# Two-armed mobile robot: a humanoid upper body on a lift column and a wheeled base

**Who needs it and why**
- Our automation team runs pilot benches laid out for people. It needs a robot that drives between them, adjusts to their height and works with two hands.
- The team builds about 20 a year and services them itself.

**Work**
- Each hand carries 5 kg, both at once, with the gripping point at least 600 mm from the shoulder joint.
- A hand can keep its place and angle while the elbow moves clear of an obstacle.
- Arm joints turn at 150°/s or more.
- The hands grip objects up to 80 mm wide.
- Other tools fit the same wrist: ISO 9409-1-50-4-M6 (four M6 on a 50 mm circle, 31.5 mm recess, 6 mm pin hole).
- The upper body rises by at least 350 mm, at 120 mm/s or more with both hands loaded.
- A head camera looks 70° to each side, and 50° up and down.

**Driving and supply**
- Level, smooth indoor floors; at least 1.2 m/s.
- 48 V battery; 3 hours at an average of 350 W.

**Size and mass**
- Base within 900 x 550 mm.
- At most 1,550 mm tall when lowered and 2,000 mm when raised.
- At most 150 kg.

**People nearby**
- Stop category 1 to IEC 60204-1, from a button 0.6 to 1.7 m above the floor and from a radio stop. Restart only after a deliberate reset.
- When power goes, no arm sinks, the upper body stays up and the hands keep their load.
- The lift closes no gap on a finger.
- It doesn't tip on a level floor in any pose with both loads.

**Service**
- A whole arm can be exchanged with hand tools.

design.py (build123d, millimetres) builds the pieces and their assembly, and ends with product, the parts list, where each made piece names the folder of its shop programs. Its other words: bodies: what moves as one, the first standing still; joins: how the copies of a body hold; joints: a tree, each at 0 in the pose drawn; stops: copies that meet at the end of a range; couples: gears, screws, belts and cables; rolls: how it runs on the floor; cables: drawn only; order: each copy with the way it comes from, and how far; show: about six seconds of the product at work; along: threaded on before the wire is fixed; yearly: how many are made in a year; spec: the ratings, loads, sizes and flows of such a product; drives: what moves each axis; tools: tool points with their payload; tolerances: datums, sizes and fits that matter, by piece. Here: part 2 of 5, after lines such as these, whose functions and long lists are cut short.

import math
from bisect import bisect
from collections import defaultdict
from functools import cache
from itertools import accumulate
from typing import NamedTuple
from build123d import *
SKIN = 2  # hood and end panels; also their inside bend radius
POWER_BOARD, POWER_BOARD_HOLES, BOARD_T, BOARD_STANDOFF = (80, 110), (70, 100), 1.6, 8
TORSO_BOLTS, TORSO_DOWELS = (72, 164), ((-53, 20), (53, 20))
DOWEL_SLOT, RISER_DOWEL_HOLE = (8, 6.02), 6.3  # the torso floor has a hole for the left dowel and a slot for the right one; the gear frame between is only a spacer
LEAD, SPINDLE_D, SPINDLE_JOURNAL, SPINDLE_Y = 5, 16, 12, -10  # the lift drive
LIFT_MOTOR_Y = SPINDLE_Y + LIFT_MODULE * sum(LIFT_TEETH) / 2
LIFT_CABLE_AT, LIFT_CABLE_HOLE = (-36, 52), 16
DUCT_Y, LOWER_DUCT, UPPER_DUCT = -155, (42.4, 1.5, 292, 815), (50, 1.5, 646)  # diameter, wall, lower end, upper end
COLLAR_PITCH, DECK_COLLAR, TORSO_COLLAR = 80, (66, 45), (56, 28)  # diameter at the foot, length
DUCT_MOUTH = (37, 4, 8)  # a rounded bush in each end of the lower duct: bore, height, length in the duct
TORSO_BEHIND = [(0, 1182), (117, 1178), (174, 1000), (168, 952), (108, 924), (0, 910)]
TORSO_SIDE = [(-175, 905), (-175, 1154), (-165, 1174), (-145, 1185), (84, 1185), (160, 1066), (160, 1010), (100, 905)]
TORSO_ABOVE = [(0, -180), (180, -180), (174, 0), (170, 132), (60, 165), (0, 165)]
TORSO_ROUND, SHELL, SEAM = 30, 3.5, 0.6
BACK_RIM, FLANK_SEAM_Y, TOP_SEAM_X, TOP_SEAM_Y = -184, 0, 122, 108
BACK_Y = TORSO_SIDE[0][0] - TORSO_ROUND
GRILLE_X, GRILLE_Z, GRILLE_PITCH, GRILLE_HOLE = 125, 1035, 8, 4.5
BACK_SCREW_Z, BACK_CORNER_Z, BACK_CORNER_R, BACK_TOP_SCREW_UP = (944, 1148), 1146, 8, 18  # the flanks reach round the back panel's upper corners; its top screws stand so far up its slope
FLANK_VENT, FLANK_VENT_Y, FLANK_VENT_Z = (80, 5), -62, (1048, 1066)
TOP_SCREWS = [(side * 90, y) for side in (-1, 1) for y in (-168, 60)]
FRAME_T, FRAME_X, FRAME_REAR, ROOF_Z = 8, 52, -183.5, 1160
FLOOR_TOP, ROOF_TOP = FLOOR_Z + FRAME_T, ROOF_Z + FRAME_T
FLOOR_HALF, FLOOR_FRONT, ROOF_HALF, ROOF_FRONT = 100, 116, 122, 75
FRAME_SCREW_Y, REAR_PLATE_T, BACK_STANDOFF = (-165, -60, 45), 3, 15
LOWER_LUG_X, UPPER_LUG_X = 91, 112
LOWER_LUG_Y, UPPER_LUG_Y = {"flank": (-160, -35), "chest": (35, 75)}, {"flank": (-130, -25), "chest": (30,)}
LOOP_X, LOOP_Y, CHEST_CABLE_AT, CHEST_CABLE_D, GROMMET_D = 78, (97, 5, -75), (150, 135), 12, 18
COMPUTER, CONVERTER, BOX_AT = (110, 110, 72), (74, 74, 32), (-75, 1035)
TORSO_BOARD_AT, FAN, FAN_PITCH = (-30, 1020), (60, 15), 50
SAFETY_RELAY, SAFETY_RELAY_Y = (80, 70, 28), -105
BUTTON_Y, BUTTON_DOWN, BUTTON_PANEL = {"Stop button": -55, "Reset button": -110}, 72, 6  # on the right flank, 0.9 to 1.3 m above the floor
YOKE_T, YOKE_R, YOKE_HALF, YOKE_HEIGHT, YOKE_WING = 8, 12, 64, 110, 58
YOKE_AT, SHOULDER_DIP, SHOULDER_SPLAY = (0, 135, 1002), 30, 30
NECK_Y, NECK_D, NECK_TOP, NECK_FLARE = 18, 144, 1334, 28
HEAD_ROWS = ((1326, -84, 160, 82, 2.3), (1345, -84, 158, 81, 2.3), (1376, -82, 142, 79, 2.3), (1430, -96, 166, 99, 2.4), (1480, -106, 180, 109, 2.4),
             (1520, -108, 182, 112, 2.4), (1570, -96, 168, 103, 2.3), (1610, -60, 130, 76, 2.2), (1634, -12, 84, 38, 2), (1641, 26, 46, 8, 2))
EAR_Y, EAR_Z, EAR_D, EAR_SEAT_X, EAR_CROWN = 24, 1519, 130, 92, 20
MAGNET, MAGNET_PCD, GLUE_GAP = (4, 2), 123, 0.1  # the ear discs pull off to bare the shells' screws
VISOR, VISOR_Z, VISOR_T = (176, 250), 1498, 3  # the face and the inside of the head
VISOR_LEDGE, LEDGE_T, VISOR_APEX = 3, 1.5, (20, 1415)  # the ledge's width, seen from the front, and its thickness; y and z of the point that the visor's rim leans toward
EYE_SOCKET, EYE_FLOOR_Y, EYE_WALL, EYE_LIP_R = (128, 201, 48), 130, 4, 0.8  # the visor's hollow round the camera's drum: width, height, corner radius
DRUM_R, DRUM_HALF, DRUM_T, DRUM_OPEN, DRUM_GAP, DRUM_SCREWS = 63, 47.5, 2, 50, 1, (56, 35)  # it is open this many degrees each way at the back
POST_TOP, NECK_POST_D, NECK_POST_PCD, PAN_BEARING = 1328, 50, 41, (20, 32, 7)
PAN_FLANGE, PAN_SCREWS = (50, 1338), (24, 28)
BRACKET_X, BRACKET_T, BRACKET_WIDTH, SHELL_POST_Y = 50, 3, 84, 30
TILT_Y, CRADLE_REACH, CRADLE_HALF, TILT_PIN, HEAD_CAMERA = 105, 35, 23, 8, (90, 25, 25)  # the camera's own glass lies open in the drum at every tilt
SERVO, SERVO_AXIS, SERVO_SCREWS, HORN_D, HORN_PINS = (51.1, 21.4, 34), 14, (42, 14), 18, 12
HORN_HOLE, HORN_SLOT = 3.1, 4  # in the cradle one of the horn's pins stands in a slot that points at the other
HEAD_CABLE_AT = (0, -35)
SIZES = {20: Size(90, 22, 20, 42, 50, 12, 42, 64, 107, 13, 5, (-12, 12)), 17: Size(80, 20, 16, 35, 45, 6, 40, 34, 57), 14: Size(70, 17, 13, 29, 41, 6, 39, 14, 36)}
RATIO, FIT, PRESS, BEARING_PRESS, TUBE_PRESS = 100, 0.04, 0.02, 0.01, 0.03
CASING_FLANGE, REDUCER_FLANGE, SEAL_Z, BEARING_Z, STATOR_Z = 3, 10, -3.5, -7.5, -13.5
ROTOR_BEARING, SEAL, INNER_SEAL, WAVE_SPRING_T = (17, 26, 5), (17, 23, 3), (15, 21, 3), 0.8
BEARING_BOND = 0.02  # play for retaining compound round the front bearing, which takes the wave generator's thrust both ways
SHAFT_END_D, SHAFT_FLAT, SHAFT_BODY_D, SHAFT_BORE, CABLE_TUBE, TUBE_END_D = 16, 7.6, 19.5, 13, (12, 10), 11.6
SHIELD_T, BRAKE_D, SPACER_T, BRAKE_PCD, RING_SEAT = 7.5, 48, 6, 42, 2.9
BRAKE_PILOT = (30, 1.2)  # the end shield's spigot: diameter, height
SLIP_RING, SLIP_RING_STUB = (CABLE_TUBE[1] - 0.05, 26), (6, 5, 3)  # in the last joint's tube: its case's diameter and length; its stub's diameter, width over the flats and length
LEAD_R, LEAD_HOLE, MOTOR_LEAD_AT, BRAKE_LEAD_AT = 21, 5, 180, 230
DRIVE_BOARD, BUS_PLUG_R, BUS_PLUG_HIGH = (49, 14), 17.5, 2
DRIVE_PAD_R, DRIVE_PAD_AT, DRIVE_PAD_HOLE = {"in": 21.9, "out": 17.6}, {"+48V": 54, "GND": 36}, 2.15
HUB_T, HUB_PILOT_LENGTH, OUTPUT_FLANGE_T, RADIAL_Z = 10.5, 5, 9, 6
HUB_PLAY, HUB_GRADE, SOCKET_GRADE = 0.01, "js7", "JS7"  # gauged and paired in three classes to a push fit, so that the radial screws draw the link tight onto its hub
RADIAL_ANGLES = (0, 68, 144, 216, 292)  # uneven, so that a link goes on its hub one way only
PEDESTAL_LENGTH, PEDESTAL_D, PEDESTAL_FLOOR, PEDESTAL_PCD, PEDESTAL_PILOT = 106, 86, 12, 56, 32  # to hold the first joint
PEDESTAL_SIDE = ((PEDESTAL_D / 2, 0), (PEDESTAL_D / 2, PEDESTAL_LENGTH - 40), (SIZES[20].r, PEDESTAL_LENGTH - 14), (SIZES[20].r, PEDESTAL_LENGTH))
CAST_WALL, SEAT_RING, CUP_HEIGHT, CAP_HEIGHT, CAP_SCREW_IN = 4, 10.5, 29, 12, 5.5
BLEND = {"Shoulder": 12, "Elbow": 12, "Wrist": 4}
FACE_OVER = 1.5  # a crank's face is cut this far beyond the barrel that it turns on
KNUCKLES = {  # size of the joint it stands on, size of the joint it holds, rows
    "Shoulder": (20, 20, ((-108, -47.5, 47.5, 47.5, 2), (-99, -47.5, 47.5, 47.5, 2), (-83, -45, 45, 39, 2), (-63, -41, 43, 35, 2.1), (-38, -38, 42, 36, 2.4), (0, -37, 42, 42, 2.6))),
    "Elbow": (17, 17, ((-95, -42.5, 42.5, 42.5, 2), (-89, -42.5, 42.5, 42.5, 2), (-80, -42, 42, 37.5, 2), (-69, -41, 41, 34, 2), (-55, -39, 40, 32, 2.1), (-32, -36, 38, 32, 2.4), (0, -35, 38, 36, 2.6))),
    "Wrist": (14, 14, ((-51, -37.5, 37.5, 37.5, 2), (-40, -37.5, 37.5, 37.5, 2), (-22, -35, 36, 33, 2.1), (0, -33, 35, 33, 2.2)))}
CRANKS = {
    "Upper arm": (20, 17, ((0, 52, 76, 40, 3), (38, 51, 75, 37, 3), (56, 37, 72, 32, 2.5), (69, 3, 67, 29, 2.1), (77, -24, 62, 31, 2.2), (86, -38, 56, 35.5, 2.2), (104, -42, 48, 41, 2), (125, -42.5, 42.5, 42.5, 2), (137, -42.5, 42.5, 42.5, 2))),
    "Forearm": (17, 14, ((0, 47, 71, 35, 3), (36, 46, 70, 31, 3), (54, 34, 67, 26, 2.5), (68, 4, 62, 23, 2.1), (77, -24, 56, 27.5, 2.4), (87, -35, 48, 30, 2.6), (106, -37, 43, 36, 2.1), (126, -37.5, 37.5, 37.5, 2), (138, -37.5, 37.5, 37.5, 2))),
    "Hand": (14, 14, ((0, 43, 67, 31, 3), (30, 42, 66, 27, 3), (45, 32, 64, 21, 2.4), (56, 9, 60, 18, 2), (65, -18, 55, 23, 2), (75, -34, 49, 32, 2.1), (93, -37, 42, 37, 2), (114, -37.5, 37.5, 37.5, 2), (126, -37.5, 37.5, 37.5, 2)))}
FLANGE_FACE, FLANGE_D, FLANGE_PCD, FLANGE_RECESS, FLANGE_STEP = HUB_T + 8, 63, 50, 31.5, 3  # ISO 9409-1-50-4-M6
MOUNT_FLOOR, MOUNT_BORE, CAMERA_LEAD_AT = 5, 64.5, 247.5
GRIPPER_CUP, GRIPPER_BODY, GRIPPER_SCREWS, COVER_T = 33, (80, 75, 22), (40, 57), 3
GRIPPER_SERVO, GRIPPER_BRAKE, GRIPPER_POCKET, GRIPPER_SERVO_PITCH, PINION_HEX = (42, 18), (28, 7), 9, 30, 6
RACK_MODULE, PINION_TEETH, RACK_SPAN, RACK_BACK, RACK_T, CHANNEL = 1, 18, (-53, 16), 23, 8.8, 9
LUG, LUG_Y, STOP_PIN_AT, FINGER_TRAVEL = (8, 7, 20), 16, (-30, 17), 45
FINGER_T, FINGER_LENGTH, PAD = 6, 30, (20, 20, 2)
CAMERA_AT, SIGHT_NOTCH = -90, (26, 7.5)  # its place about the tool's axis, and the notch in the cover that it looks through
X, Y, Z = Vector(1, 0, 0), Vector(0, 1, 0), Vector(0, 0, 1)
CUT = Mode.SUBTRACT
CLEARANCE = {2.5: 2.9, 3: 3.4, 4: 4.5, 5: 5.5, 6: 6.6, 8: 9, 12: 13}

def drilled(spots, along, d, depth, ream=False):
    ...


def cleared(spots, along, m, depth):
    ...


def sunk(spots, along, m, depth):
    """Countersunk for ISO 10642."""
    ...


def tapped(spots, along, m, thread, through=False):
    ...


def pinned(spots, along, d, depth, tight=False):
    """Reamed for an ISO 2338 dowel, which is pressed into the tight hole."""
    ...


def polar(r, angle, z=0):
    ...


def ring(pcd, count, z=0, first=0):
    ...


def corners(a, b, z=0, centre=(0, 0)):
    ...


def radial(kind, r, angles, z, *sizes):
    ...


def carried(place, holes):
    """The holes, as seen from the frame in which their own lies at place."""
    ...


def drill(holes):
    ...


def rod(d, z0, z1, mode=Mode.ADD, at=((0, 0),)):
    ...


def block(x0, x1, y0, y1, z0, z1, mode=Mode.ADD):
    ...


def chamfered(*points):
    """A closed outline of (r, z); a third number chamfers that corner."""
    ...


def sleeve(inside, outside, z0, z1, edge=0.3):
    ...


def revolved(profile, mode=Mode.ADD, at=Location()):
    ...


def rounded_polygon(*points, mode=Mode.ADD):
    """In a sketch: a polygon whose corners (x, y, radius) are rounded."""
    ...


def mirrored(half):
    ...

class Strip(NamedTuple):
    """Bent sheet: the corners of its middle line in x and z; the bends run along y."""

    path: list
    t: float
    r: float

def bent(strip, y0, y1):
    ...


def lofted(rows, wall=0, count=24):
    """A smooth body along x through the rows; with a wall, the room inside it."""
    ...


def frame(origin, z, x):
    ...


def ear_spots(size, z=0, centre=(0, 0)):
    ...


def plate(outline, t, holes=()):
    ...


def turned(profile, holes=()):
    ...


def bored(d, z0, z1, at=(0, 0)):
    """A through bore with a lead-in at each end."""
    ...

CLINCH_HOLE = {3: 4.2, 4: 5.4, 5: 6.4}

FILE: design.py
def make_duct_mouth():
    """Covers the lower duct's cut edge, and leads the cords' turns in and out."""
    (bore, high, length), outside = DUCT_MOUTH, LOWER_DUCT[0] / 2
    seat = outside - LOWER_DUCT[1] - GLUE_GAP
    with BuildPart() as part:
        with BuildSketch(Plane.XZ):
            rounded_polygon((seat - 0.6, -length), (seat, -length), (seat, 0), (outside, 0), (outside, high, 0.5), (outside - 1.2, high, 0.8), (bore / 2, 0, 5), (bore / 2, 3 - length, 5))
        revolve(axis=Axis.Z)
    return part.part


def collar_holes():
    return cleared([(side * COLLAR_PITCH / 2, 0, 4) for side in (-1, 1)], -Z, 4, 4)


def duct_collar(d, foot, length):
    with BuildPart() as part:
        with BuildSketch():
            SlotOverall(COLLAR_PITCH + 18, foot + 1)
        extrude(amount=4)
        revolved([(0, 4), (foot / 2, 4), (d / 2 + 2.5, length), (0, length)])
        bored(d + 0.3, 0, length)
        drill(collar_holes())
    return part.part


def make_deck_collar():
    return duct_collar(LOWER_DUCT[0], *DECK_COLLAR)


def make_torso_collar():
    return duct_collar(UPPER_DUCT[0], *TORSO_COLLAR)


# ---------------------------------------------------------------- torso
YOKE_FRAME = Pos(*YOKE_AT) * Rot(X=-SHOULDER_DIP) * frame((0, 0, 0), Y, -X)  # its z points forward and down, from the front face
WING = polar(1, -SHOULDER_SPLAY)
YOKE_CORNER = YOKE_HALF - YOKE_T / 2 * math.tan(math.radians(SHOULDER_SPLAY / 2))
YOKE = Strip(mirrored([(YOKE_CORNER + WING.X * (YOKE_WING + 46), -YOKE_T / 2 + WING.Y * (YOKE_WING + 46)), (YOKE_CORNER, -YOKE_T / 2)])[::-1], YOKE_T, YOKE_R)


def pad_frame(side):
    """On the yoke: the seat of an arm's pedestal; side -1 is the robot's left."""
    return Pos(-side * (YOKE_HALF + WING.X * YOKE_WING), 0, WING.Y * YOKE_WING) * Rot(Y=-side * SHOULDER_SPLAY)


def yoke_screw_holes():
    return cleared([(side * FRAME_X, y, 0) for side in (-1, 1) for y in (-40, 0, 40)], -Z, 5, YOKE_T)


YOKE_DOWELS, PEDESTAL_DOWEL = [Vector(side * FRAME_X, 20, -YOKE_T) for side in (-1, 1)], polar(PEDESTAL_PCD / 2, 0)


def pad_screw_holes():
    """An arm is screwed on from behind the yoke."""
    return cleared(ring(PEDESTAL_PCD, 6, -YOKE_T, 30), Z, 6, YOKE_T)


def yoke_holes():
    pad = pad_screw_holes() + pinned([PEDESTAL_DOWEL], -Z, 6, YOKE_T + 1)
    return yoke_screw_holes() + pinned(YOKE_DOWELS, Z, 4, YOKE_T + 1) + [h for side in (-1, 1) for h in carried(pad_frame(side), pad)]


def yoke_blank():
    with BuildPart() as part:
        bent(YOKE, -YOKE_HEIGHT / 2, YOKE_HEIGHT / 2)
        for side in (-1, 1):
            with BuildSketch(Plane(pad_frame(side))):
                Circle(PEDESTAL_PILOT / 2 + 0.15)
                for up in (-1, 1):
                    Polygon((-side * 10, up * 56), (-side * 50, up * 56), (-side * 50, up * 16), align=None)
            extrude(amount=YOKE_T + 1, both=True, mode=CUT)
    return part.part


def make_shoulder_yoke():
    with BuildPart() as part:
        add(yoke_blank())
        drill(yoke_holes())
    return part.part


def floor_outline():
    with BuildSketch() as plan:
        rounded_polygon(*mirrored([(FLOOR_HALF, FRAME_REAR, 4), (FLOOR_HALF, FLOOR_FRONT, 10)]))
        with Locations((0, DUCT_Y)):
            Circle(UPPER_DUCT[0] / 2 - UPPER_DUCT[1], mode=CUT)
        with Locations((0, SPINDLE_Y), (0, LIFT_MOTOR_Y)):  # clear the spindle's nut and the motor's shaft
            Circle(15, mode=CUT)
        with Locations(LIFT_CABLE_AT, *[(side * LOOP_X, y) for side in (-1, 1) for y in LOOP_Y]):
            Circle(GROMMET_D / 2, mode=CUT)
    return plan.sketch


def floor_holes():
    return (sunk([(side * FRAME_X, y, 0) for side in (-1, 1) for y in FRAME_SCREW_Y], Z, 5, FRAME_T), cleared(corners(*TORSO_BOLTS, FRAME_T), -Z, 8, FRAME_T),
            cleared([(side * LOWER_LUG_X, y, 0) for side in (-1, 1) for ys in LOWER_LUG_Y.values() for y in ys], Z, 4, FRAME_T),
            tapped([(side * COLLAR_PITCH / 2, DUCT_Y, 0) for side in (-1, 1)], Z, 4, FRAME_T, True), pinned([(*TORSO_DOWELS[0], FRAME_T)], -Z, 6, FRAME_T + 1))


def dowel_slot():
    """It points at the other dowel, so that their distance doesn't matter."""
    with BuildSketch() as slot:
        with Locations(TORSO_DOWELS[1]):
            SlotOverall(*DOWEL_SLOT)
    return slot.sketch


def make_torso_floor():
    with BuildPart() as part:
        extrude(floor_outline(), FRAME_T)
        extrude(dowel_slot(), FRAME_T, mode=CUT)
        drill(sum(floor_holes(), []))
    return part.part


def side_frame(side):
    """A side plate's x is the robot's y, its y the height."""
    return frame((side * FRAME_X - FRAME_T / 2, 0, 0), X, Y)


def side_outline():
    low, high = ((YOKE_FRAME * Pos(0, up * YOKE_HEIGHT / 2, -YOKE_T)).position for up in (-1, 1))
    with BuildSketch() as face:
        rounded_polygon((FRAME_REAR, FLOOR_TOP), (low.Y, FLOOR_TOP), (low.Y, low.Z, 5), (high.Y, high.Z, 4), (ROOF_FRONT, ROOF_Z), (FRAME_REAR, ROOF_Z))
        rounded_polygon((22, 925, 8), (70, 925, 8), (70, 975, 8), (110, 1050, 8), (55, 1130, 8), (22, 1130, 8), mode=CUT)
        for y, z, width, height in ((-110, 938, 90, 40), (-70, 1118, 130, 30), (-158, 1035, 24, 90)):
            with Locations((y, z)):
                RectangleRounded(width, height, 8, mode=CUT)
    return face.sketch


def side_holes():
    middle, into_side = FRAME_T / 2, side_frame(1).inverse() * YOKE_FRAME
    return (tapped([(y, FLOOR_TOP, middle) for y in FRAME_SCREW_Y], Y, 5, 14) + tapped([(y, ROOF_Z, middle) for y in FRAME_SCREW_Y], -Y, 5, 14)
            + tapped([(FRAME_REAR, z, middle) for z in BACK_SCREW_Z], X, 4, 7)
            + carried(into_side, tapped([h.at - YOKE_T * Z for h in yoke_screw_holes() if h.at.X < 0], -Z, 5, 15) + pinned(YOKE_DOWELS[:1], -Z, 4, 11, True))
            + tapped(ear_spots(COMPUTER, FRAME_T, BOX_AT) + ear_spots(CONVERTER, FRAME_T, BOX_AT), -Z, 4, FRAME_T, True)
            + tapped(corners(*POWER_BOARD_HOLES, FRAME_T, TORSO_BOARD_AT), -Z, 3, FRAME_T, True))


def make_side_plate():
    return plate(side_outline(), FRAME_T, side_holes())


def servo_spots(z=0):
    """The servo's output is at the origin, and its case runs toward -y."""
    return corners(SERVO_SCREWS[1], SERVO_SCREWS[0], z, (0, SERVO_AXIS + 4 - SERVO[0] / 2))


def roof_outline():
    with BuildSketch() as plan:
        rounded_polygon(*mirrored([(ROOF_HALF, FRAME_REAR + 6, 10), (ROOF_HALF, ROOF_FRONT, 20)]))
        with Locations((0, NECK_Y)):
            Circle(HORN_D / 2 + 1, mode=CUT)
        with Locations(HEAD_CABLE_AT):
            SlotOverall(40, 18, mode=CUT)
        with Locations((-82, -65), (82, -65)):
            RectangleRounded(34, 140, 10, mode=CUT)
    return plan.sketch


def roof_holes():
    t = FRAME_T
    return (sunk([(side * FRAME_X, y, t) for side in (-1, 1) for y in FRAME_SCREW_Y], -Z, 5, t), sunk([spot + NECK_Y * Y for spot in servo_spots(t)], -Z, 3, t),
            cleared([spot + NECK_Y * Y for spot in ring(NECK_POST_PCD, 2)], Z, 5, t),
            tapped([(x, y, t) for x, y in TOP_SCREWS] + [(side * UPPER_LUG_X, y, t) for side in (-1, 1) for ys in UPPER_LUG_Y.values() for y in ys]
                   + ear_spots(SAFETY_RELAY, t, (0, SAFETY_RELAY_Y)), -Z, 4, t, True),
            cleared([(side * 8, DUCT_Y, t) for side in (-1, 1)], -Z, 5, t))  # for the tie that hangs the coiled cables


def make_torso_roof():
    return plate(roof_outline(), FRAME_T, sum(roof_holes(), []))


def rear_plate_outline():
    with BuildSketch() as face:
        rounded_polygon(*mirrored([(64, BACK_SCREW_Z[0] - 14, 6), (GRILLE_X + 34, GRILLE_Z - 36, 6), (GRILLE_X + 34, GRILLE_Z + 34, 6), (64, BACK_SCREW_Z[1] + 11, 6)]))
        with Locations((0, GRILLE_Z + 10)):
            RectangleRounded(76, 150, 12, mode=CUT)
        with GridLocations(2 * GRILLE_X, 0, 2, 1), Locations((0, GRILLE_Z)):
            Circle(FAN[0] / 2 - 2, mode=CUT)
            with GridLocations(FAN_PITCH, FAN_PITCH, 2, 2):
                Circle(CLEARANCE[4] / 2, mode=CUT)
        with Locations(*[(side * FRAME_X, z) for side in (-1, 1) for z in BACK_SCREW_Z]):
            Circle(CLEARANCE[4] / 2, mode=CUT)
    return face.sketch


def make_rear_plate():
    return plate(rear_plate_outline(), REAR_PLATE_T)


@cache
def torso_skin(inset=0):
    with BuildPart() as core:
        for plane, outline, mode in ((Plane.XZ, mirrored(TORSO_BEHIND), Mode.ADD), (Plane.YZ, TORSO_SIDE, Mode.INTERSECT), (Plane.XY, mirrored(TORSO_ABOVE), Mode.INTERSECT)):
            with BuildSketch(plane):
                Polygon(*outline, align=None)
            extrude(amount=1500, both=True, mode=mode)
        offset(amount=TORSO_ROUND - inset, kind=Kind.ARC)
    return core.part


INSERT = (5, 6)  # M4 brass insert: diameter, length. Resin doesn't melt, so the knurled inserts are bonded


def button_frame(name):
    """On the slope of the right flank."""
    top, foot = (Vector(x, BUTTON_Y[name], z) for x, z in TORSO_BEHIND[1:3])
    down = (foot - top).normalized()
    return frame(top + BUTTON_DOWN * down + TORSO_ROUND * down.cross(Y), down.cross(Y), Y)


def back_top_frame(side):
    """On the slope at the top of the back panel, behind a screw of the neck cover."""
    foot, top = (Vector(side * TOP_SCREWS[-1][0], y, z) for y, z in TORSO_SIDE[1:3])
    up = (top - foot).normalized()
    return frame(foot + BACK_TOP_SCREW_UP * up + TORSO_ROUND * X.cross(up), X.cross(up), X)


def back_corners(inset=0):
    """Seen from behind: the back panel's two notches."""
    with BuildSketch(Plane.XZ) as notches:
        with Locations(*[(side * (TOP_SEAM_X - SEAM / 2 + 40), BACK_CORNER_Z + 40) for side in (-1, 1)]):
            RectangleRounded(80 - 2 * inset, 80 - 2 * inset, BACK_CORNER_R - inset)
    return notches.sketch


def torso_shell(which, side):
    """A flank or one half of the chest, with lugs that lie on the floor and the roof of the frame."""
    y0, y1 = (BACK_Y - 1, FLANK_SEAM_Y - SEAM / 2) if which == "flank" else (FLANK_SEAM_Y + SEAM / 2, 250)
    with BuildPart() as back:
        block(0, 250, -250, BACK_RIM + SEAM, 850, 1250)
        extrude(back_corners(SEAM), 250, mode=CUT)
    with BuildPart() as lugs:
        for y in LOWER_LUG_Y[which]:
            block(LOWER_LUG_X - 8, LOWER_LUG_X + 50, y - 8, y + 8, FLOOR_TOP, FLOOR_TOP + 12)
        for y in UPPER_LUG_Y[which]:
            block(UPPER_LUG_X - 7, UPPER_LUG_X + 50, y - 8, y + 8, ROOF_TOP, ROOF_TOP + 6)
        add(torso_skin(SHELL / 2), mode=Mode.INTERSECT)
    with BuildPart() as part:
        add(torso_skin())
        add(torso_skin(SHELL), mode=CUT)
        block(SEAM / 2, 250, y0, y1, 850, 1250, Mode.INTERSECT)
        block(0, TOP_SEAM_X + SEAM / 2, -250, TOP_SEAM_Y + SEAM / 2, 1100, 1250, CUT)
        add(back.part, mode=CUT)
        block(0, FLOOR_HALF + 1, -250, FLOOR_FRONT + 1, 850, 930, CUT)
        add(lugs.part)
        for y in LOWER_LUG_Y[which]:
            block(LOWER_LUG_X - 8, FLOOR_HALF + 4, y - 8, y + 8, FLOOR_TOP, FLOOR_TOP + 11)
        rod(INSERT[0] + GLUE_GAP, FLOOR_TOP, FLOOR_TOP + INSERT[1] + 2.5, CUT, [(LOWER_LUG_X, y) for y in LOWER_LUG_Y[which]])
        rod(CLEARANCE[4], ROOF_TOP, ROOF_TOP + 6, CUT, [(UPPER_LUG_X, y) for y in UPPER_LUG_Y[which]])
        if which == "chest":
            revolved([(0, 0), *[(r + 1.5, z) for r, z in PEDESTAL_SIDE], (0, PEDESTAL_LENGTH)], CUT, YOKE_FRAME * pad_frame(1))
            rod(CHEST_CABLE_D, 890, 935, CUT, [CHEST_CABLE_AT])
        else:
            with BuildSketch(Plane.YZ):
                with Locations(*[(FLANK_VENT_Y, z) for z in FLANK_VENT_Z]):
                    SlotOverall(*FLANK_VENT)
            extrude(amount=250, mode=CUT)
            for at in map(button_frame, BUTTON_Y if side > 0 else ()):
                revolved([(0, -1), (24, -1), (20, -BUTTON_PANEL), (0, -BUTTON_PANEL)], at=at)
                drill(carried(at, drilled([(0, 0, 0)], -Z, 22.5, BUTTON_PANEL + 1)))  # IEC 60947 22 mm button
        if side < 0:
            mirror(about=Plane.YZ, mode=Mode.REPLACE)
    return part.part


def make_left_flank():
    return torso_shell("flank", -1)


def make_right_flank():
    return torso_shell("flank", 1)


def make_left_chest():
    return torso_shell("chest", -1)


def make_right_chest():
    return torso_shell("chest", 1)


def neck_body(inset):
    r, foot = NECK_D / 2 - inset, TORSO_BEHIND[1][1] + TORSO_ROUND - inset
    with BuildPart() as neck:
        with BuildSketch(Plane.XZ):
            with BuildLine():
                Polyline((r, foot + NECK_FLARE + inset), (r, NECK_TOP + inset), (0, NECK_TOP + inset), (0, foot - 2), (r + NECK_FLARE * 0.8, foot - 2), (r + NECK_FLARE * 0.8, foot + 0.5))
                TangentArc((r, foot + NECK_FLARE + inset), (r + NECK_FLARE * 0.8, foot + 0.5), tangent=(0, -1))
            make_face()
        revolve(axis=Axis.Z)
    return Pos(Y=NECK_Y) * neck.part


TOP_BOSS_FLOOR = 6


def make_neck_cover():
    with BuildPart() as bosses:
        rod(14, ROOF_TOP, 1230, at=TOP_SCREWS)
        for at in map(back_top_frame, (-1, 1)):
            revolved([(0, -SHELL), (5, -SHELL), (5, -SHELL - 22), (0, -SHELL - 22)], at=at)
            drill(carried(at, drilled([(0, 0, -SHELL)], -Z, INSERT[0] + GLUE_GAP, INSERT[1] + 2.5)))
        block(-250, 250, -250, 250, ROOF_TOP, 1230, Mode.INTERSECT)
        add(torso_skin(SHELL / 2), mode=Mode.INTERSECT)
    with BuildPart() as part:
        add(torso_skin())
        add(neck_body(0))
        add([torso_skin(SHELL), neck_body(SHELL)], mode=CUT)
        block(-TOP_SEAM_X + SEAM / 2, TOP_SEAM_X - SEAM / 2, BACK_RIM + SEAM, TOP_SEAM_Y - SEAM / 2, 1100, NECK_TOP, Mode.INTERSECT)
        add(bosses.part)
        rod(CLEARANCE[4], ROOF_TOP, 1230, CUT, TOP_SCREWS)
        rod(8.5, ROOF_TOP + TOP_BOSS_FLOOR, 1230, CUT, TOP_SCREWS)
    return part.part


def back_screw_holes():
    return cleared([(side * FRAME_X, BACK_Y, z) for side in (-1, 1) for z in BACK_SCREW_Z], Y, 4, SHELL)


def back_top_holes():
    return [h for side in (-1, 1) for h in carried(back_top_frame(side), sunk([(0, 0, 0)], -Z, 4, SHELL))]


def back_holes():
    grille = [Vector(), *[spot for k in (1, 2, 3) for spot in ring(2 * k * GRILLE_PITCH, 6 * k)]]
    return back_screw_holes() + back_top_holes() + drilled([(side * GRILLE_X + spot.X, BACK_Y, GRILLE_Z + spot.Y) for side in (-1, 1) for spot in grille], Y, GRILLE_HOLE, SHELL + 1)


def make_back_panel():
    with BuildPart() as part:
        add(torso_skin())
        add(torso_skin(SHELL), mode=CUT)
        block(-250, 250, BACK_Y - 1, BACK_RIM, 850, 1250, Mode.INTERSECT)
        extrude(back_corners(), 250, mode=CUT)
        drill(back_holes())
    return part.part


# ---------------------------------------------------------------- neck and head, about the pan axis
HORN_HEIGHT = FRAME_T + 1
PAN_FOOT, PAN_JOURNAL, PAN_SEAT = ROOF_Z + HORN_HEIGHT, (PAN_BEARING[0] + BEARING_PRESS) / 2, (PAN_BEARING[1] - BEARING_PRESS) / 2
NECK_POST = (chamfered((PAN_SEAT, ROOF_TOP, 0.5), (NECK_POST_D / 2, ROOF_TOP, 0.5), (NECK_POST_D / 2, POST_TOP, 0.5), (PAN_SEAT, POST_TOP, 0.5),
                       (PAN_SEAT, POST_TOP - PAN_BEARING[2]), (15, POST_TOP - PAN_BEARING[2]), (15, ROOF_TOP + 5 + PAN_BEARING[2]), (PAN_SEAT, ROOF_TOP + 5 + PAN_BEARING[2])),
             tapped(ring(NECK_POST_PCD, 2, ROOF_TOP), Z, 5, 14))
PAN_SHAFT = (chamfered((0, PAN_FOOT), (PAN_JOURNAL, PAN_FOOT, 0.6), (PAN_JOURNAL, PAN_FOOT + 13), (9.7, PAN_FOOT + 14), (9.7, POST_TOP - 9), (PAN_JOURNAL, POST_TOP - 8), (PAN_JOURNAL, POST_TOP), (11.5, POST_TOP), (11.5, POST_TOP + 2),
                       (PAN_FLANGE[0] / 2, POST_TOP + 2, 0.5), (PAN_FLANGE[0] / 2, PAN_FLANGE[1], 0.5), (0, PAN_FLANGE[1])),
             tapped(corners(PAN_SCREWS[0] + 4, PAN_SCREWS[1], PAN_FLANGE[1]), -Z, 4, PAN_FLANGE[1] - POST_TOP - 2, True) + drilled(ring(HORN_PINS, 2, PAN_FOOT), Z, HORN_HOLE, 5))


def make_neck_post():
    return turned(*NECK_POST)


def make_pan_shaft():
    return turned(*PAN_SHAFT)


BRACKET_FACE = BRACKET_X + BRACKET_T
HEAD_BRACKET = Strip([(3, PAN_FLANGE[1] + BRACKET_T / 2), (BRACKET_X + BRACKET_T / 2, PAN_FLANGE[1] + BRACKET_T / 2), (BRACKET_X + BRACKET_T / 2, EAR_Z + 32)], BRACKET_T, BRACKET_T)
TILT_FRAME = frame((BRACKET_FACE, TILT_Y, EAR_Z), -X, Z)  # the tilt servo's face
SHELL_POSTS = [(side * SHELL_POST_Y, EAR_Z + z) for side in (-1, 1) for z in (-22, 20)]


def bracket_foot_holes(side):
    return cleared([(side * (PAN_SCREWS[0] / 2 + 2), y * PAN_SCREWS[1] / 2, PAN_FLANGE[1] + BRACKET_T) for y in (-1, 1)], -Z, 4, BRACKET_T)


def tilt_servo_holes():
    return carried(TILT_FRAME, cleared(servo_spots(BRACKET_T), -Z, 3, BRACKET_T))


def bush_hole(side):
    return drilled([(side * BRACKET_FACE, TILT_Y, EAR_Z)], -side * X, HORN_D + 2, BRACKET_T + 3, True)


def bracket_blank(side):
    """An upright with an arm that reaches forward to the tilt axis. The right one carries the servo, the left one the bush."""
    edge, tip = BRACKET_WIDTH / 2, TILT_Y + 20
    with BuildPart() as part:
        bent(HEAD_BRACKET, -edge, edge)
        with BuildSketch(Plane.YZ.offset(BRACKET_X)):
            rounded_polygon((edge, EAR_Z - 70), (tip, EAR_Z - 16, 10), (tip, EAR_Z + 16, 10), (edge, EAR_Z + 32))
        extrude(amount=BRACKET_T)
        with BuildSketch(Plane.YZ.offset(BRACKET_X)):
            with Locations(*SHELL_POSTS):
                Circle(CLINCH_HOLE[4] / 2)
            with Locations((0, EAR_Z - 105)):
                RectangleRounded(48, 90, 12)
        extrude(amount=BRACKET_T, mode=CUT)
        with BuildSketch(Plane.XY.offset(PAN_FLANGE[1])):
            for y in (-1, 1):  # takes off the foot's two inner corners
                Polygon((0, y * 24), (36, y * 43), (0, y * 43), align=None)
        extrude(amount=BRACKET_T, mode=CUT)
        drill(bracket_foot_holes(1) + (tilt_servo_holes() if side > 0 else []))
        if side < 0:
            mirror(about=Plane.YZ, mode=Mode.REPLACE)
    return part.part


def make_head_bracket(side):
    with BuildPart() as part:
        add(bracket_blank(side))
        drill(bush_hole(side))
    return part.part


CRADLE_SIDE = BRACKET_FACE - HORN_HEIGHT  # its z points forward, from the tilt axis
CRADLE = Strip(mirrored([(CRADLE_SIDE - SKIN / 2, -16), (CRADLE_SIDE - SKIN / 2, CRADLE_REACH - SKIN / 2)])[::-1], SKIN, SKIN)


def camera_holes(pitch, z):
    return cleared([(side * pitch / 2, 0, z - SKIN) for side in (-1, 1)], Z, 3, SKIN)


def drum_screw_holes():
    return cleared(corners(*DRUM_SCREWS, CRADLE_REACH - SKIN), Z, 3, SKIN)


def make_camera_cradle():
    with BuildPart() as part:
        bent(CRADLE, -CRADLE_HALF, CRADLE_HALF)
        with BuildSketch(Plane.YZ.offset(-CRADLE_SIDE)):
            with Locations((-HORN_PINS / 2, 0)):
                Circle(HORN_HOLE / 2)
            with Locations((HORN_PINS / 2, 0)):
                SlotOverall(HORN_SLOT, HORN_HOLE)
        extrude(amount=SKIN, mode=CUT)
        drill(camera_holes(45, CRADLE_REACH) + drum_screw_holes() + drilled([(CRADLE_SIDE, 0, 0)], -X, 6.2, SKIN + 1) + drilled([(0, 0, CRADLE_REACH)], -Z, 14, SKIN + 1))
    return part.part


def make_camera_drum():
    """It tilts with the camera, and keeps the visor's opening shut. The slots in its end walls pass the horn and the bush, the notches in its edges the camera's lead."""
    with BuildPart() as part:
        for wall, mode in ((0, Mode.ADD), (DRUM_T, CUT)):
            Cylinder(DRUM_R - wall, 2 * (DRUM_HALF - wall), rotation=(0, 90, 0), mode=mode)
        rod(9, CRADLE_REACH, DRUM_R, at=corners(*DRUM_SCREWS))
        Cylinder(DRUM_R, 2 * DRUM_HALF, rotation=(0, 90, 0), mode=Mode.INTERSECT)
        rod(4 + GLUE_GAP, CRADLE_REACH, CRADLE_REACH + 7, CUT, corners(*DRUM_SCREWS))  # for bonded M3 inserts
        with BuildSketch(Plane.YZ):
            Polygon((0, 0), *(polar(2 * DRUM_R, side * DRUM_OPEN - 90) for side in (-1, 1)), align=None)
            with Locations((0, -DRUM_R / 2)):
                SlotCenterToCenter(DRUM_R, HORN_D + 8, rotation=90)
        extrude(amount=DRUM_HALF, both=True, mode=CUT)
        with BuildSketch(Plane.XZ):
            with Locations((0, -DRUM_R)):
                SlotOverall(76, 8, rotation=90)
        extrude(amount=DRUM_R, both=True, mode=CUT)
        with BuildSketch(Plane.XY.offset(CRADLE_REACH)):
            RectangleRounded(HEAD_CAMERA[0] + 0.6, HEAD_CAMERA[1] + 0.6, 12)
        extrude(amount=DRUM_R, mode=CUT)
    return part.part


TILT_BUSH = chamfered((TILT_PIN / 2 + 0.03, -BRACKET_T - 0.8, 0.3), (HORN_D / 2 + 1 + FIT, -BRACKET_T - 0.8, 0.5), (HORN_D / 2 + 1 + FIT, 0), (12, 0), (12, HORN_HEIGHT - BRACKET_T - 0.2, 0.3),
                      (TILT_PIN / 2 + 0.03, HORN_HEIGHT - BRACKET_T - 0.2, 0.3))


def make_tilt_bush():
    return turned(TILT_BUSH)

@cache
def head_skin(inset=0):
    rows = HEAD_ROWS
    if inset:  # each row moves square to the skin, and the crown's rows close lower
        rows = ((rows[0][0] + inset, *rows[0][1:]), *rows[1:-3], *[(z - inset * k, y0, y1, half, n) for k, (z, y0, y1, half, n) in zip((0.7, 0.95, 1), rows[-3:])])
        rows = tuple((z, y0 + inset * k, y1 - inset * k, half - inset * k, n) for k, (z, y0, y1, half, n) in zip((1, 1, 1.1, 1.1, 1, 1, 1.1, 0.75, 0.35, 0), rows))
    return Rot(Y=-90) * lofted(rows, 0, 32)


def visor_cone(grow):
    """Through the visor's oval on the face, from a point inside the head. Its sides meet the skin about square, and leave no feather edge."""
    apex, oval = Vector(0, *VISOR_APEX), [(spot.X * (VISOR[0] / 2 + grow), 0, VISOR_Z + spot.Y * (VISOR[1] / 2 + grow)) for spot in ring(2, 36, first=90)]
    rays = [max((hit for hit, _ in head_skin().find_intersection_points(Axis(spot, Y))), key=Y.dot) - apex for spot in oval]
    ends = [Edge.make_spline([apex + ray * (reach / ray.Y) for ray in rays], periodic=True, parameters=list(range(len(rays) + 1))) for reach in (60, 180)]
    return Solid.make_loft([Wire([end]) for end in ends], ruled=True)


def ear_frame(side):
    return frame((side * EAR_SEAT_X, EAR_Y, EAR_Z), side * X, Y)


def magnet_seats(side, way):
    """Under an ear disc: one magnet lies in the face (way 1), and two in the back of the head."""
    return [at for at in (ear_frame(side) * Pos(spot) * Pos(Z=-MAGNET[1]) for spot in ring(MAGNET_PCD, 3)) if at.position.Y * way > 0]


def head_shell(way):
    """The face (way 1) or the back of the head, each with four posts that are screwed to the brackets under the ear discs."""
    with BuildPart() as room:
        add(head_skin(SHELL))
        if way > 0:
            add(visor_cone(VISOR_LEDGE) - head_skin(VISOR_T + LEDGE_T), mode=CUT)  # a bead behind the visor's ledge
        for side in (-1, 1):
            with BuildSketch(Plane.YZ.offset(side * (EAR_SEAT_X - SHELL))):
                with Locations((EAR_Y, EAR_Z)):
                    Circle(EAR_D / 2 + SHELL)
            extrude(amount=side * 40, mode=CUT)
    with BuildPart() as part:
        add(head_skin())
        add(room.part, mode=CUT)
        block(-150, 150, way * SEAM / 2, way * 250, 1300, 1700, Mode.INTERSECT)
        rod(NECK_D + 5, 1300, HEAD_ROWS[0][0] + 2 * SHELL, CUT)
        for side in (-1, 1):
            for start, end, d, spots, mode in ((EAR_SEAT_X, 130, EAR_D + 0.6, [(EAR_Y, EAR_Z)], CUT), (BRACKET_FACE, EAR_SEAT_X - 1, 14, None, Mode.ADD),
                                               (BRACKET_FACE + 5, EAR_SEAT_X, 8.5, None, CUT), (BRACKET_FACE, EAR_SEAT_X, CLEARANCE[4], None, CUT)):
                with BuildSketch(Plane.YZ.offset(side * start)):
                    with Locations(*(spots or [spot for spot in SHELL_POSTS if spot[0] * way > 0])):
                        Circle(d / 2)
                extrude(amount=side * (end - start), mode=mode)
            with Locations(*magnet_seats(side, way)):
                Cylinder((MAGNET[0] + GLUE_GAP) / 2, MAGNET[1], align=(Align.CENTER, Align.CENTER, Align.MIN), mode=CUT)
        if way > 0:
            add([visor_cone(-VISOR_LEDGE), visor_cone(SEAM / 2) - head_skin(VISOR_T + GLUE_GAP)], mode=CUT)  # the visor is bonded to this ledge all round
    return part.part


def make_face_shell():
    return head_shell(1)


def make_skull_shell():
    return head_shell(-1)


def eye_socket(wall):
    with BuildPart() as hollow:
        with BuildSketch(Plane.XZ.offset(wall - EYE_FLOOR_Y)):
            with Locations((0, VISOR_Z)):
                RectangleRounded(EYE_SOCKET[0] + 2 * wall, EYE_SOCKET[1] + 2 * wall, EYE_SOCKET[2] + wall)
        extrude(amount=-100)
    return hollow.part


def make_visor():
    with BuildPart() as part:
        add(head_skin())
        add(visor_cone(0) + eye_socket(EYE_WALL), mode=Mode.INTERSECT)
        add(head_skin(VISOR_T) - eye_socket(EYE_WALL), mode=CUT)
        add(eye_socket(0), mode=CUT)
        fillet(part.edges(Select.NEW), EYE_LIP_R)
        with Locations((0, TILT_Y, EAR_Z)):
            Cylinder(DRUM_R + DRUM_GAP, 2 * (DRUM_HALF + DRUM_GAP), rotation=(0, 90, 0), mode=CUT)
    return part.part


def make_ear_disc():
    r = EAR_D / 2
    with BuildPart() as part:
        with BuildSketch(Plane.XZ):
            with BuildLine():
                TangentArc((0, EAR_CROWN), (r - 4, EAR_CROWN - 7), tangent=(1, 0))
                Polyline((r - 4, EAR_CROWN - 7), (r, EAR_CROWN - 11), (r, 0), (r - 7, 0), (r - 7, EAR_CROWN - 9.5))
                TangentArc((0, EAR_CROWN - 3), (r - 7, EAR_CROWN - 9.5), tangent=(1, 0))
                Line((0, EAR_CROWN - 3), (0, EAR_CROWN))
            make_face()
        revolve(axis=Axis.Z)
        rod(MAGNET[0] + GLUE_GAP, 0, MAGNET[1], CUT, ring(MAGNET_PCD, 3))
    return part.part


# ---------------------------------------------------------------- arm joints
SHIELD_SCREWS, BRAKE_SCREWS, BOARD_SCREWS = (30, 150, 270), 15, 90


def casing_profile(s):
    bore, seat, rear, wall = (s.spigot + FIT) / 2, (ROTOR_BEARING[1] + BEARING_BOND) / 2, s.brake_z - 1.5, BEARING_Z - ROTOR_BEARING[2]
    return chamfered((SEAL[1] / 2, SEAL_Z, 0.4), (SEAL[1] / 2, BEARING_Z), (seat, BEARING_Z), (seat, wall, 0.4), (bore - 1.5, wall), (bore - 1.5, STATOR_Z),
                     (bore, STATOR_Z), (bore, s.shield_z), (bore + 0.5, s.shield_z), (bore + 0.5, rear, 0.4), (s.seat / 2 - 0.5, rear, 0.4), (s.seat / 2 - 0.5, -SEAT_RING),
                     ((s.seat - FIT) / 2, -SEAT_RING + 1), ((s.seat - FIT) / 2, 0), (s.d / 2, 0), (s.d / 2, CASING_FLANGE, 0.3), ((s.spigot - PRESS) / 2, CASING_FLANGE, 0.4), ((s.spigot - PRESS) / 2, SEAL_Z))


def flange_spots(s, z):
    return ring(s.pcd, s.screws, z, 180 / s.screws)


def shield_screw_holes(s):
    return radial(sunk, s.seat / 2 - 0.5, SHIELD_SCREWS, s.shield_z - SHIELD_T / 2, 3, 3)


def casing_holes(s):
    """A dowel in the housing clocks the casing and the reducer."""
    return cleared(flange_spots(s, CASING_FLANGE), -Z, 3, 2.2) + pinned(ring(s.pcd, 1, CASING_FLANGE), -Z, 3, CASING_FLANGE + 1) + shield_screw_holes(s)


def make_motor_casing(s):
    return turned(casing_profile(s), casing_holes(s))


def shield_profile(s):
    """Its lip stands clear of the floating bearing, which the wave spring presses toward it. Its spigot centres the brake."""
    seat, lip = (ROTOR_BEARING[1] + 0.01) / 2, s.bearing_z + ROTOR_BEARING[2] + 0.2
    pilot, rear = (BRAKE_PILOT[0] - FIT) / 2, s.brake_z - BRAKE_PILOT[1]
    return chamfered((seat, rear, 0.4), (pilot, rear, 0.3), (pilot, s.brake_z), (s.spigot / 2 + 0.5, s.brake_z, 0.3), (s.spigot / 2 + 0.5, s.shield_z, 0.3), (11.5, s.shield_z, 0.3), (11.5, lip), (seat, lip))


def shield_holes(s):
    return radial(tapped, s.spigot / 2 + 0.5, SHIELD_SCREWS, s.shield_z - SHIELD_T / 2, 3, 6.5) + tapped(ring(BRAKE_PCD, 3, s.brake_z, BRAKE_SCREWS), Z, 2.5, SHIELD_T, True) + drilled([polar(s.lead_r, MOTOR_LEAD_AT, s.brake_z)], Z, LEAD_HOLE, SHIELD_T + 1)


def make_end_shield(s):
    return turned(shield_profile(s), shield_holes(s))


def shaft_profile(s):
    end, journal, rear, front = (SHAFT_END_D - FIT) / 2, (ROTOR_BEARING[0] + BEARING_PRESS) / 2, flat_spans(s)[1][0], BEARING_Z - ROTOR_BEARING[2]
    rear_shoulder, (_, nose) = s.bearing_z + ROTOR_BEARING[2], nose_span(s)
    return chamfered((SHAFT_BORE / 2, rear, 0.2), (end, rear, 0.3), (end, s.brake_z), (journal, s.brake_z, 0.3), (journal, rear_shoulder), (SHAFT_BODY_D / 2, rear_shoulder, 0.3), (SHAFT_BODY_D / 2, STATOR_Z - 0.5),
                     (11, STATOR_Z - 0.5), (11, front - 0.5), (SHAFT_BODY_D / 2, front - 0.5), (SHAFT_BODY_D / 2, front), (journal, front), (journal, -3, 0.3), (end, -3), (end, 5, 0.3),
                     (INNER_SEAL[0] / 2, 5), (INNER_SEAL[0] / 2, nose, 0.4), (SHAFT_BORE / 2, nose, 0.2))


def flat_spans(s):
    """The flats that drive the wave generator and the brake's disc."""
    return (-3, 5), (s.spacer_z - RING_SEAT + 0.5, s.brake_z)


def nose_span(s):
    """The shaft runs on through a seal in the output flange, which keeps the reducer's grease out of its bore."""
    return 5, s.rise - HUB_PILOT_LENGTH - 0.4


def make_rotor_shaft(s):
    with BuildPart() as part:
        revolved(shaft_profile(s))
        for span in flat_spans(s):
            block(SHAFT_FLAT, SHAFT_END_D, -5, 5, *span, CUT)
    return part.part


def radial_angles(s, crank=False):
    """Of the screws that hold a link on a hub. A crank's neck covers the first place."""
    return [place + aside for place in RADIAL_ANGLES[crank:] for aside in s.spread]


def hub_profile(s):
    top, pilot, tube = s.rise + HUB_T, (INNER_SEAL[1] - FIT) / 2, (TUBE_END_D - TUBE_PRESS) / 2
    foot, shoulder = s.rise - HUB_PILOT_LENGTH, cable_tube_span(s)[1]
    return chamfered((tube, foot, 0.3), (pilot, foot, 0.4), (pilot, s.rise), ((s.seat - HUB_PLAY) / 2, s.rise, 0.3), ((s.seat - HUB_PLAY) / 2, top, 0.6),
                     (10.5, top), (CABLE_TUBE[1] / 2, shoulder + 1), (CABLE_TUBE[1] / 2, shoulder), (tube, shoulder))


def hub_screw_holes(s):
    return sunk(ring(s.hub_pcd, 5, s.rise + HUB_T, 36), -Z, s.hub_screw, HUB_T)


def hub_dowel(s):
    return polar(s.hub_pcd / 2 - 3, 0, s.rise)


def hub_holes(s):
    return hub_screw_holes(s) + pinned([hub_dowel(s)], Z, 3, 6, True) + radial(tapped, (s.seat - FIT) / 2, radial_angles(s), s.rise + RADIAL_Z, 4, 8.2)


def make_output_hub(s):
    return turned(hub_profile(s), hub_holes(s))


def cable_tube_span(s):
    return s.board_z - BOARD_T, s.rise + 4


def cable_tube_profile(s):
    """One end is pressed into the hub; the other carries the output encoder's ring against a shoulder, and runs in the tube bush."""
    (rear, front), (outside, bore), end = cable_tube_span(s), (d / 2 for d in CABLE_TUBE), TUBE_END_D / 2
    ring_seat, hub_seat = s.spacer_z - RING_SEAT, s.rise - HUB_PILOT_LENGTH - 1
    return chamfered((bore, rear), (end, rear, 0.3), (end, ring_seat), (outside, ring_seat), (outside, hub_seat), (end, hub_seat), (end, front, 0.3), (bore, front))


def make_cable_tube(s):
    return turned(cable_tube_profile(s))


# In the drive board's bore, shut in by its collar and the tube's end. Its mouth leads the cores over the turning edge of the tube
BUSH_COLLAR, BUSH_SEAT = 0.8, (DRIVE_BOARD[1] - 0.1) / 2
BUSH_FOOT = ((DRIVE_BOARD[1] / 2 + BUSH_COLLAR, -BUSH_COLLAR), (DRIVE_BOARD[1] / 2 + BUSH_COLLAR, 0), (BUSH_SEAT, 0))
TUBE_BUSH = chamfered(((TUBE_END_D + 0.1) / 2, -BUSH_COLLAR, 0.3), *BUSH_FOOT, (BUSH_SEAT, BOARD_T + 2, 0.4),
                      (CABLE_TUBE[1] / 2, BOARD_T + 2, 1), (CABLE_TUBE[1] / 2, BOARD_T + 0.2), ((TUBE_END_D + 0.1) / 2, BOARD_T + 0.2))


def make_tube_bush():
    return turned(TUBE_BUSH)


def stub_section(play=0):
    d, flats, _ = SLIP_RING_STUB
    with BuildSketch() as face:
        Circle(d / 2 + play)
        Rectangle(flats + 2 * play, 2 * d, mode=Mode.INTERSECT)
    return face.sketch


def make_slip_ring_stay():
    """Takes the tube bush's place in the last joint. It is bonded into the board, and keeps the slip ring's stub from turning."""
    room, top = TUBE_END_D / 2 + 0.25, BOARD_T + SLIP_RING_STUB[2]
    with BuildPart() as part:
        revolved(chamfered((room, -BUSH_COLLAR, 0.3), *BUSH_FOOT, (BUSH_SEAT, top, 0.4), (0, top), (0, BOARD_T + 0.4), (room, BOARD_T + 0.4)))
        extrude(stub_section(0.2), top, mode=CUT)
    return part.part


def lead_notch(z0):
    """In a part on the brake's circle: the way of the motor's leads."""
    with BuildSketch(Plane.XY.offset(z0)) as notch:
        with Locations(polar(LEAD_R + 3, MOTOR_LEAD_AT)):
            SlotOverall(LEAD_HOLE + 6.6, LEAD_HOLE + 0.6)
    extrude(notch.sketch, -z0, mode=CUT)


def drive_board_holes():
    return drilled(ring(BRAKE_PCD, 3, BOARD_T, -BOARD_SCREWS), -Z, 2.7, BOARD_T + 1)


def make_drive_board():
    with BuildPart() as part:
        rod(DRIVE_BOARD[0], 0, BOARD_T)
        rod(DRIVE_BOARD[1], 0, BOARD_T, CUT)
        drill(drive_board_holes() + drilled([polar(r, -angle, BOARD_T) for r in DRIVE_PAD_R.values() for angle in DRIVE_PAD_AT.values()], -Z, DRIVE_PAD_HOLE, BOARD_T + 1))
    return part.part


def power_board_holes():
    return drilled(corners(*POWER_BOARD_HOLES, BOARD_T), -Z, 3.2, BOARD_T + 1)


def make_power_board():
    with BuildPart() as part:
        block(-POWER_BOARD[0] / 2, POWER_BOARD[0] / 2, -POWER_BOARD[1] / 2, POWER_BOARD[1] / 2, 0, BOARD_T)
        drill(power_board_holes())
    return part.part


def band_profile(s):
    return sleeve(s.d + 0.2, 2 * s.r, 0, s.rise - 0.6, 0.4)


def make_joint_band(s):
    return turned(band_profile(s))


# ---------------------------------------------------------------- arm links
def socket_holes(s, crank=False):
    return radial(sunk, s.r, radial_angles(s, crank), RADIAL_Z, 4, s.r - s.seat / 2)


def seat_holes(s):
    return tapped(flange_spots(s, 0), -Z, 3, 7) + pinned(ring(s.pcd, 1), -Z, 3, 6, True)


def socket_room(s, stock=0):
    """Takes the output hub of the joint before, which stops on its shoulder. With stock: as cast."""
    r = s.seat / 2
    mouth = [(r - 3, -8)] if stock else [(r + 0.5, -8), (r + 0.5, 0), (r, 0.5), (r, HUB_T), (r - 3, HUB_T)]
    return [(0, -8), *mouth, (r - 3, HUB_T + 3), (0, HUB_T + 3)]


def seat_room(s, stock=0):
    """Takes a joint's motor casing."""
    r = s.seat / 2 - stock
    return [(0, -SEAT_RING - 1), (r, -SEAT_RING - 1), *([(r, 8)] if stock else [(r, -0.5), (r + 0.5, 0), (r + 0.5, 8)]), (0, 8)]


def knuckle_frames(name):
    """Where its socket begins, the seat of the joint that it holds, and the face of its cap."""
    _, held, rows = KNUCKLES[name]
    s = SIZES[held]
    return frame((rows[0][0], 0, 0), X, -Y), frame((0, s.offset - s.rise, 0), Y, -X), frame((0, -s.back, 0), -Y, X)


@cache
def knuckle_skin(name):
    """Barrel and neck, blended, and longer than the finished faces."""
    _, held, rows = KNUCKLES[name]
    with BuildPart() as skin:
        add(Solid.make_cylinder(SIZES[held].r, 160, Plane((0, -80, 0), x_dir=X, z_dir=Y)))
        add(lofted(rows))
        fillet(skin.edges(Select.NEW), BLEND[name])
    return skin.part


def knuckle_room(name, stock=0):
    before, held, rows = KNUCKLES[name]
    s, (socket, seat, _) = SIZES[held], knuckle_frames(name)
    inside, rear = s.r - CAST_WALL, s.rise - s.offset - s.back
    with BuildPart() as room:
        add(lofted(rows, CAST_WALL))
        revolved([(0, -2), (60, -2), (60, HUB_T + 12), (SIZES[before].seat / 2 - 3.5, HUB_T + 2), (0, HUB_T + 2)], CUT, socket)
        revolved([(0, -SEAT_RING - 3), (s.r - CAST_WALL + 0.5, -SEAT_RING - 3), (s.r + 4, -4), (s.r + 8, 40), (0, 40)], CUT, seat)
        revolved(socket_room(SIZES[before], stock), at=socket)
        cap_seat = [(inside - stock, rear - 8), (inside - stock, rear + 10), (inside, rear + 10 + 2 * stock)] if stock else [(inside + 0.5, rear - 8), (inside + 0.5, rear), (inside, rear + 0.5)]
        lip = [(s.seat / 2 - stock, stock), (s.d / 2 + 0.2 - stock, stock + 1)] if stock else [(s.seat / 2, -0.5), (s.seat / 2 + 0.5, 0), (s.d / 2 + 0.2, 0)]
        revolved([(0, rear - 8), *cap_seat, (inside, -SEAT_RING - 3), (s.seat / 2 - stock, -SEAT_RING + 0.5), *lip, (s.d / 2 + 0.2 - stock, s.rise + 8), (0, s.rise + 8)], at=seat)
    return room.part


def cap_screw_holes(s):
    return radial(sunk, s.r, (60, -60), -CAP_SCREW_IN, 3, CAST_WALL)


def knuckle_holes(name):
    before, held, _ = KNUCKLES[name]
    socket, seat, cap = knuckle_frames(name)
    return carried(socket, socket_holes(SIZES[before])), carried(seat, seat_holes(SIZES[held])), carried(cap, cap_screw_holes(SIZES[held]))


KNUCKLE_FACE = 17  # a knuckle's faces are cut this far beyond its barrel


def make_knuckle(name):
    """Shoulder, elbow or wrist: it turns on a roll joint and holds a pitch joint in its barrel."""
    s, (_, seat, cap) = SIZES[KNUCKLES[name][1]], knuckle_frames(name)
    with BuildPart() as part:
        add(knuckle_skin(name))
        for face in (cap, seat * Pos(Z=s.rise - 1)):
            revolved([(0, 0), (s.r + KNUCKLE_FACE, 0), (s.r + KNUCKLE_FACE, 60), (0, 60)], CUT, face)
        add(knuckle_room(name), mode=CUT)
        drill(sum(knuckle_holes(name), []))
    return part.part


def crank_frames(name):
    before, _, rows = CRANKS[name]
    return frame((0, SIZES[before].offset, 0), Y, X), frame((rows[-1][0], 0, 0), X, Y)


def cup_body(name, wall, below=0):
    s = SIZES[CRANKS[name][0]]
    r, top = (s.seat / 2 - 3.5, CUP_HEIGHT - wall) if wall else (s.r, CUP_HEIGHT)
    with BuildPart() as cup:
        with BuildSketch(Plane.XZ):
            rounded_polygon((0, -below), (r, -below), (r, top - 2, 6 if wall else 15), (0, top))
        revolve(axis=Axis.Z)
    return crank_frames(name)[0] * Rot(Z=180) * cup.part


@cache
def crank_skin(name):
    with BuildPart() as skin:
        add(cup_body(name, 0))
        add(lofted(CRANKS[name][2]))
    return skin.part


def crank_room(name, stock=0):
    before, held, rows = CRANKS[name]
    s, (socket, seat) = SIZES[before], crank_frames(name)
    with BuildPart() as room:
        add(lofted(rows, CAST_WALL))
        revolved([(0, 2), (60, 2), (60, -SEAT_RING - 14), (SIZES[held].seat / 2 - 3, -SEAT_RING + 0.5), (0, -SEAT_RING + 0.5)], CUT, seat)
        revolved([(0, -20), (s.r + 5, -20), (s.r + 5, 3), (s.r - 6, HUB_T + 2), (0, HUB_T + 2)], CUT, socket)
        revolved(socket_room(s, stock), at=socket)
        add(cup_body(name, CAST_WALL, -5))
        revolved(seat_room(SIZES[held], stock), at=seat)
    return room.part


def crank_holes(name):
    before, held, _ = CRANKS[name]
    socket, seat = crank_frames(name)
    return carried(socket, socket_holes(SIZES[before], True)), carried(seat, seat_holes(SIZES[held]))


def make_crank(name):
    """Upper arm, forearm or hand: its cup sits on a pitch joint, and it sweeps back to the centre plane, where it holds a roll joint."""
    r = SIZES[CRANKS[name][0]].r + FACE_OVER
    with BuildPart() as part:
        add(crank_skin(name))
        revolved([(0, -20), (r, -20), (r, 0), (0, 0)], CUT, crank_frames(name)[0])
        add(crank_room(name), mode=CUT)
        drill(sum(crank_holes(name), []))
    return part.part


def cap_holes(s):
    return radial(drilled, s.r - CAST_WALL - 0.15, (60, -60), -CAP_SCREW_IN, 4 + GLUE_GAP, 7)  # for bonded M3 inserts


def make_joint_cap(s):
    inside = s.r - CAST_WALL - 0.15
    with BuildPart() as part:
        for wall, mode in ((0, Mode.ADD), (2.5, CUT)):
            with BuildSketch(Plane.XZ):
                rounded_polygon((0, 0), (s.r - 2.5 * wall, 0), (s.r - 2.5 * wall, CAP_HEIGHT - 1.5 - wall, 9 - 2 * wall), (0, CAP_HEIGHT - wall))
            revolve(axis=Axis.Z, mode=mode)
        revolved(chamfered((s.r - 6.25, 0), (s.r - 6.25, -2), (inside, -2, 0.5), (inside, 0)))
        with BuildSketch(Plane.XY.offset(CAP_HEIGHT - 5)):
            with PolarLocations(inside, 2, -60, 240):
                Rectangle(13, 10)
            Circle(inside, mode=Mode.INTERSECT)
        extrude(amount=5 - CAP_HEIGHT - CAP_SCREW_IN - 4)
        drill(cap_holes(s))
    return part.part


def pedestal_foot_holes():
    return tapped([h.at + YOKE_T * Z for h in pad_screw_holes()], Z, 6, PEDESTAL_FLOOR, True) + pinned([PEDESTAL_DOWEL], Z, 6, 7, True)


PEDESTAL = (chamfered((12.5, -5, 1), (PEDESTAL_PILOT / 2, -5, 0.6), (PEDESTAL_PILOT / 2, 0), (*PEDESTAL_SIDE[0], 0.6), *PEDESTAL_SIDE[1:3], (*PEDESTAL_SIDE[3], 0.4),
                      (SIZES[20].seat / 2, PEDESTAL_LENGTH, 0.5), (SIZES[20].seat / 2, PEDESTAL_FLOOR), (12.5, PEDESTAL_FLOOR)),
            carried(Pos(Z=PEDESTAL_LENGTH), seat_holes(SIZES[20])) + pedestal_foot_holes())


def make_pedestal():
    return turned(*PEDESTAL)


# ---------------------------------------------------------------- gripper
BODY_TOP = GRIPPER_CUP + GRIPPER_BODY[2]
CHANNEL_FLOOR, RACK_PITCH_Y = BODY_TOP - CHANNEL, RACK_MODULE * PINION_TEETH / 2
RACK_TIP_Y, FINGER_ROOT = RACK_PITCH_Y - RACK_MODULE, BODY_TOP + COVER_T + 0.5
FINGER_SCREW_Z, BRACKET_SCREW_Z = (FINGER_ROOT + 4.5, FINGER_ROOT + 11.5), GRIPPER_CUP + 7
LUG_X = PAD[2] + FINGER_T
MOUNT_TOP, FLANGE_PIN = FLANGE_FACE + MOUNT_FLOOR, polar(FLANGE_PCD / 2, 0, FLANGE_FACE)


def mount_screw_holes():
    return cleared(ring(FLANGE_PCD, 4, MOUNT_TOP, 45), -Z, 6, MOUNT_FLOOR)


TOOL_FLANGE = (chamfered((SIZES[14].seat / 2, 0, 0.5), (SIZES[14].r, 0, 0.4), (SIZES[14].r, FLANGE_FACE - FLANGE_STEP, 0.4), ((FLANGE_D - FIT) / 2, FLANGE_FACE - FLANGE_STEP), ((FLANGE_D - FIT) / 2, FLANGE_FACE, 0.4),
                         (FLANGE_RECESS / 2, FLANGE_FACE, 0.4), (FLANGE_RECESS / 2, HUB_T), (SIZES[14].seat / 2, HUB_T, 0.5)),
               socket_holes(SIZES[14]) + tapped(ring(FLANGE_PCD, 4, FLANGE_FACE, 45), -Z, 6, FLANGE_FACE - HUB_T, True) + pinned([FLANGE_PIN], -Z, 6, FLANGE_FACE - HUB_T + 0.3)
               + radial(drilled, SIZES[14].r, (CAMERA_LEAD_AT,), HUB_T + 1.5, 6, 23))
GRIPPER_MOUNT = (chamfered((FLANGE_D / 2, FLANGE_FACE - FLANGE_STEP + 0.3, 0.4), (SIZES[14].r, FLANGE_FACE - FLANGE_STEP + 0.3, 0.4), (SIZES[14].r, GRIPPER_CUP, 0.4), (MOUNT_BORE / 2, GRIPPER_CUP),
                           (MOUNT_BORE / 2, MOUNT_TOP), (FLANGE_RECESS / 2, MOUNT_TOP, 0.4), (FLANGE_RECESS / 2, FLANGE_FACE), (FLANGE_D / 2, FLANGE_FACE)),
                 mount_screw_holes() + pinned([FLANGE_PIN + MOUNT_FLOOR * Z], -Z, 6, MOUNT_FLOOR + 1, True) + tapped(corners(*GRIPPER_SCREWS, GRIPPER_CUP), -Z, 3, 7))


def make_tool_flange():
    return turned(*TOOL_FLANGE)


def make_gripper_mount():
    return turned(*GRIPPER_MOUNT)


def gripper_outline():
    with BuildSketch() as plan:
        RectangleRounded(*GRIPPER_BODY[:2], 12)
    return plan.sketch


def stop_groove():
    """The stop pin of the rack at +y ends the stroke here."""
    with BuildSketch() as groove:
        with Locations((STOP_PIN_AT[0] + FINGER_TRAVEL / 2, STOP_PIN_AT[1])):
            SlotOverall(FINGER_TRAVEL + 3.1, 3.6)
    return groove.sketch


def gripper_body_holes():
    return (sunk([(side * GRIPPER_SERVO_PITCH / 2, 0, BODY_TOP) for side in (-1, 1)], -Z, 3, GRIPPER_BODY[2] - GRIPPER_POCKET), cleared(corners(*GRIPPER_SCREWS, BODY_TOP), -Z, 3, GRIPPER_BODY[2]),
            carried(Rot(Z=CAMERA_AT), tapped([(GRIPPER_BODY[1] / 2, side * 9, BRACKET_SCREW_Z) for side in (-1, 1)], -X, 3, 7)))
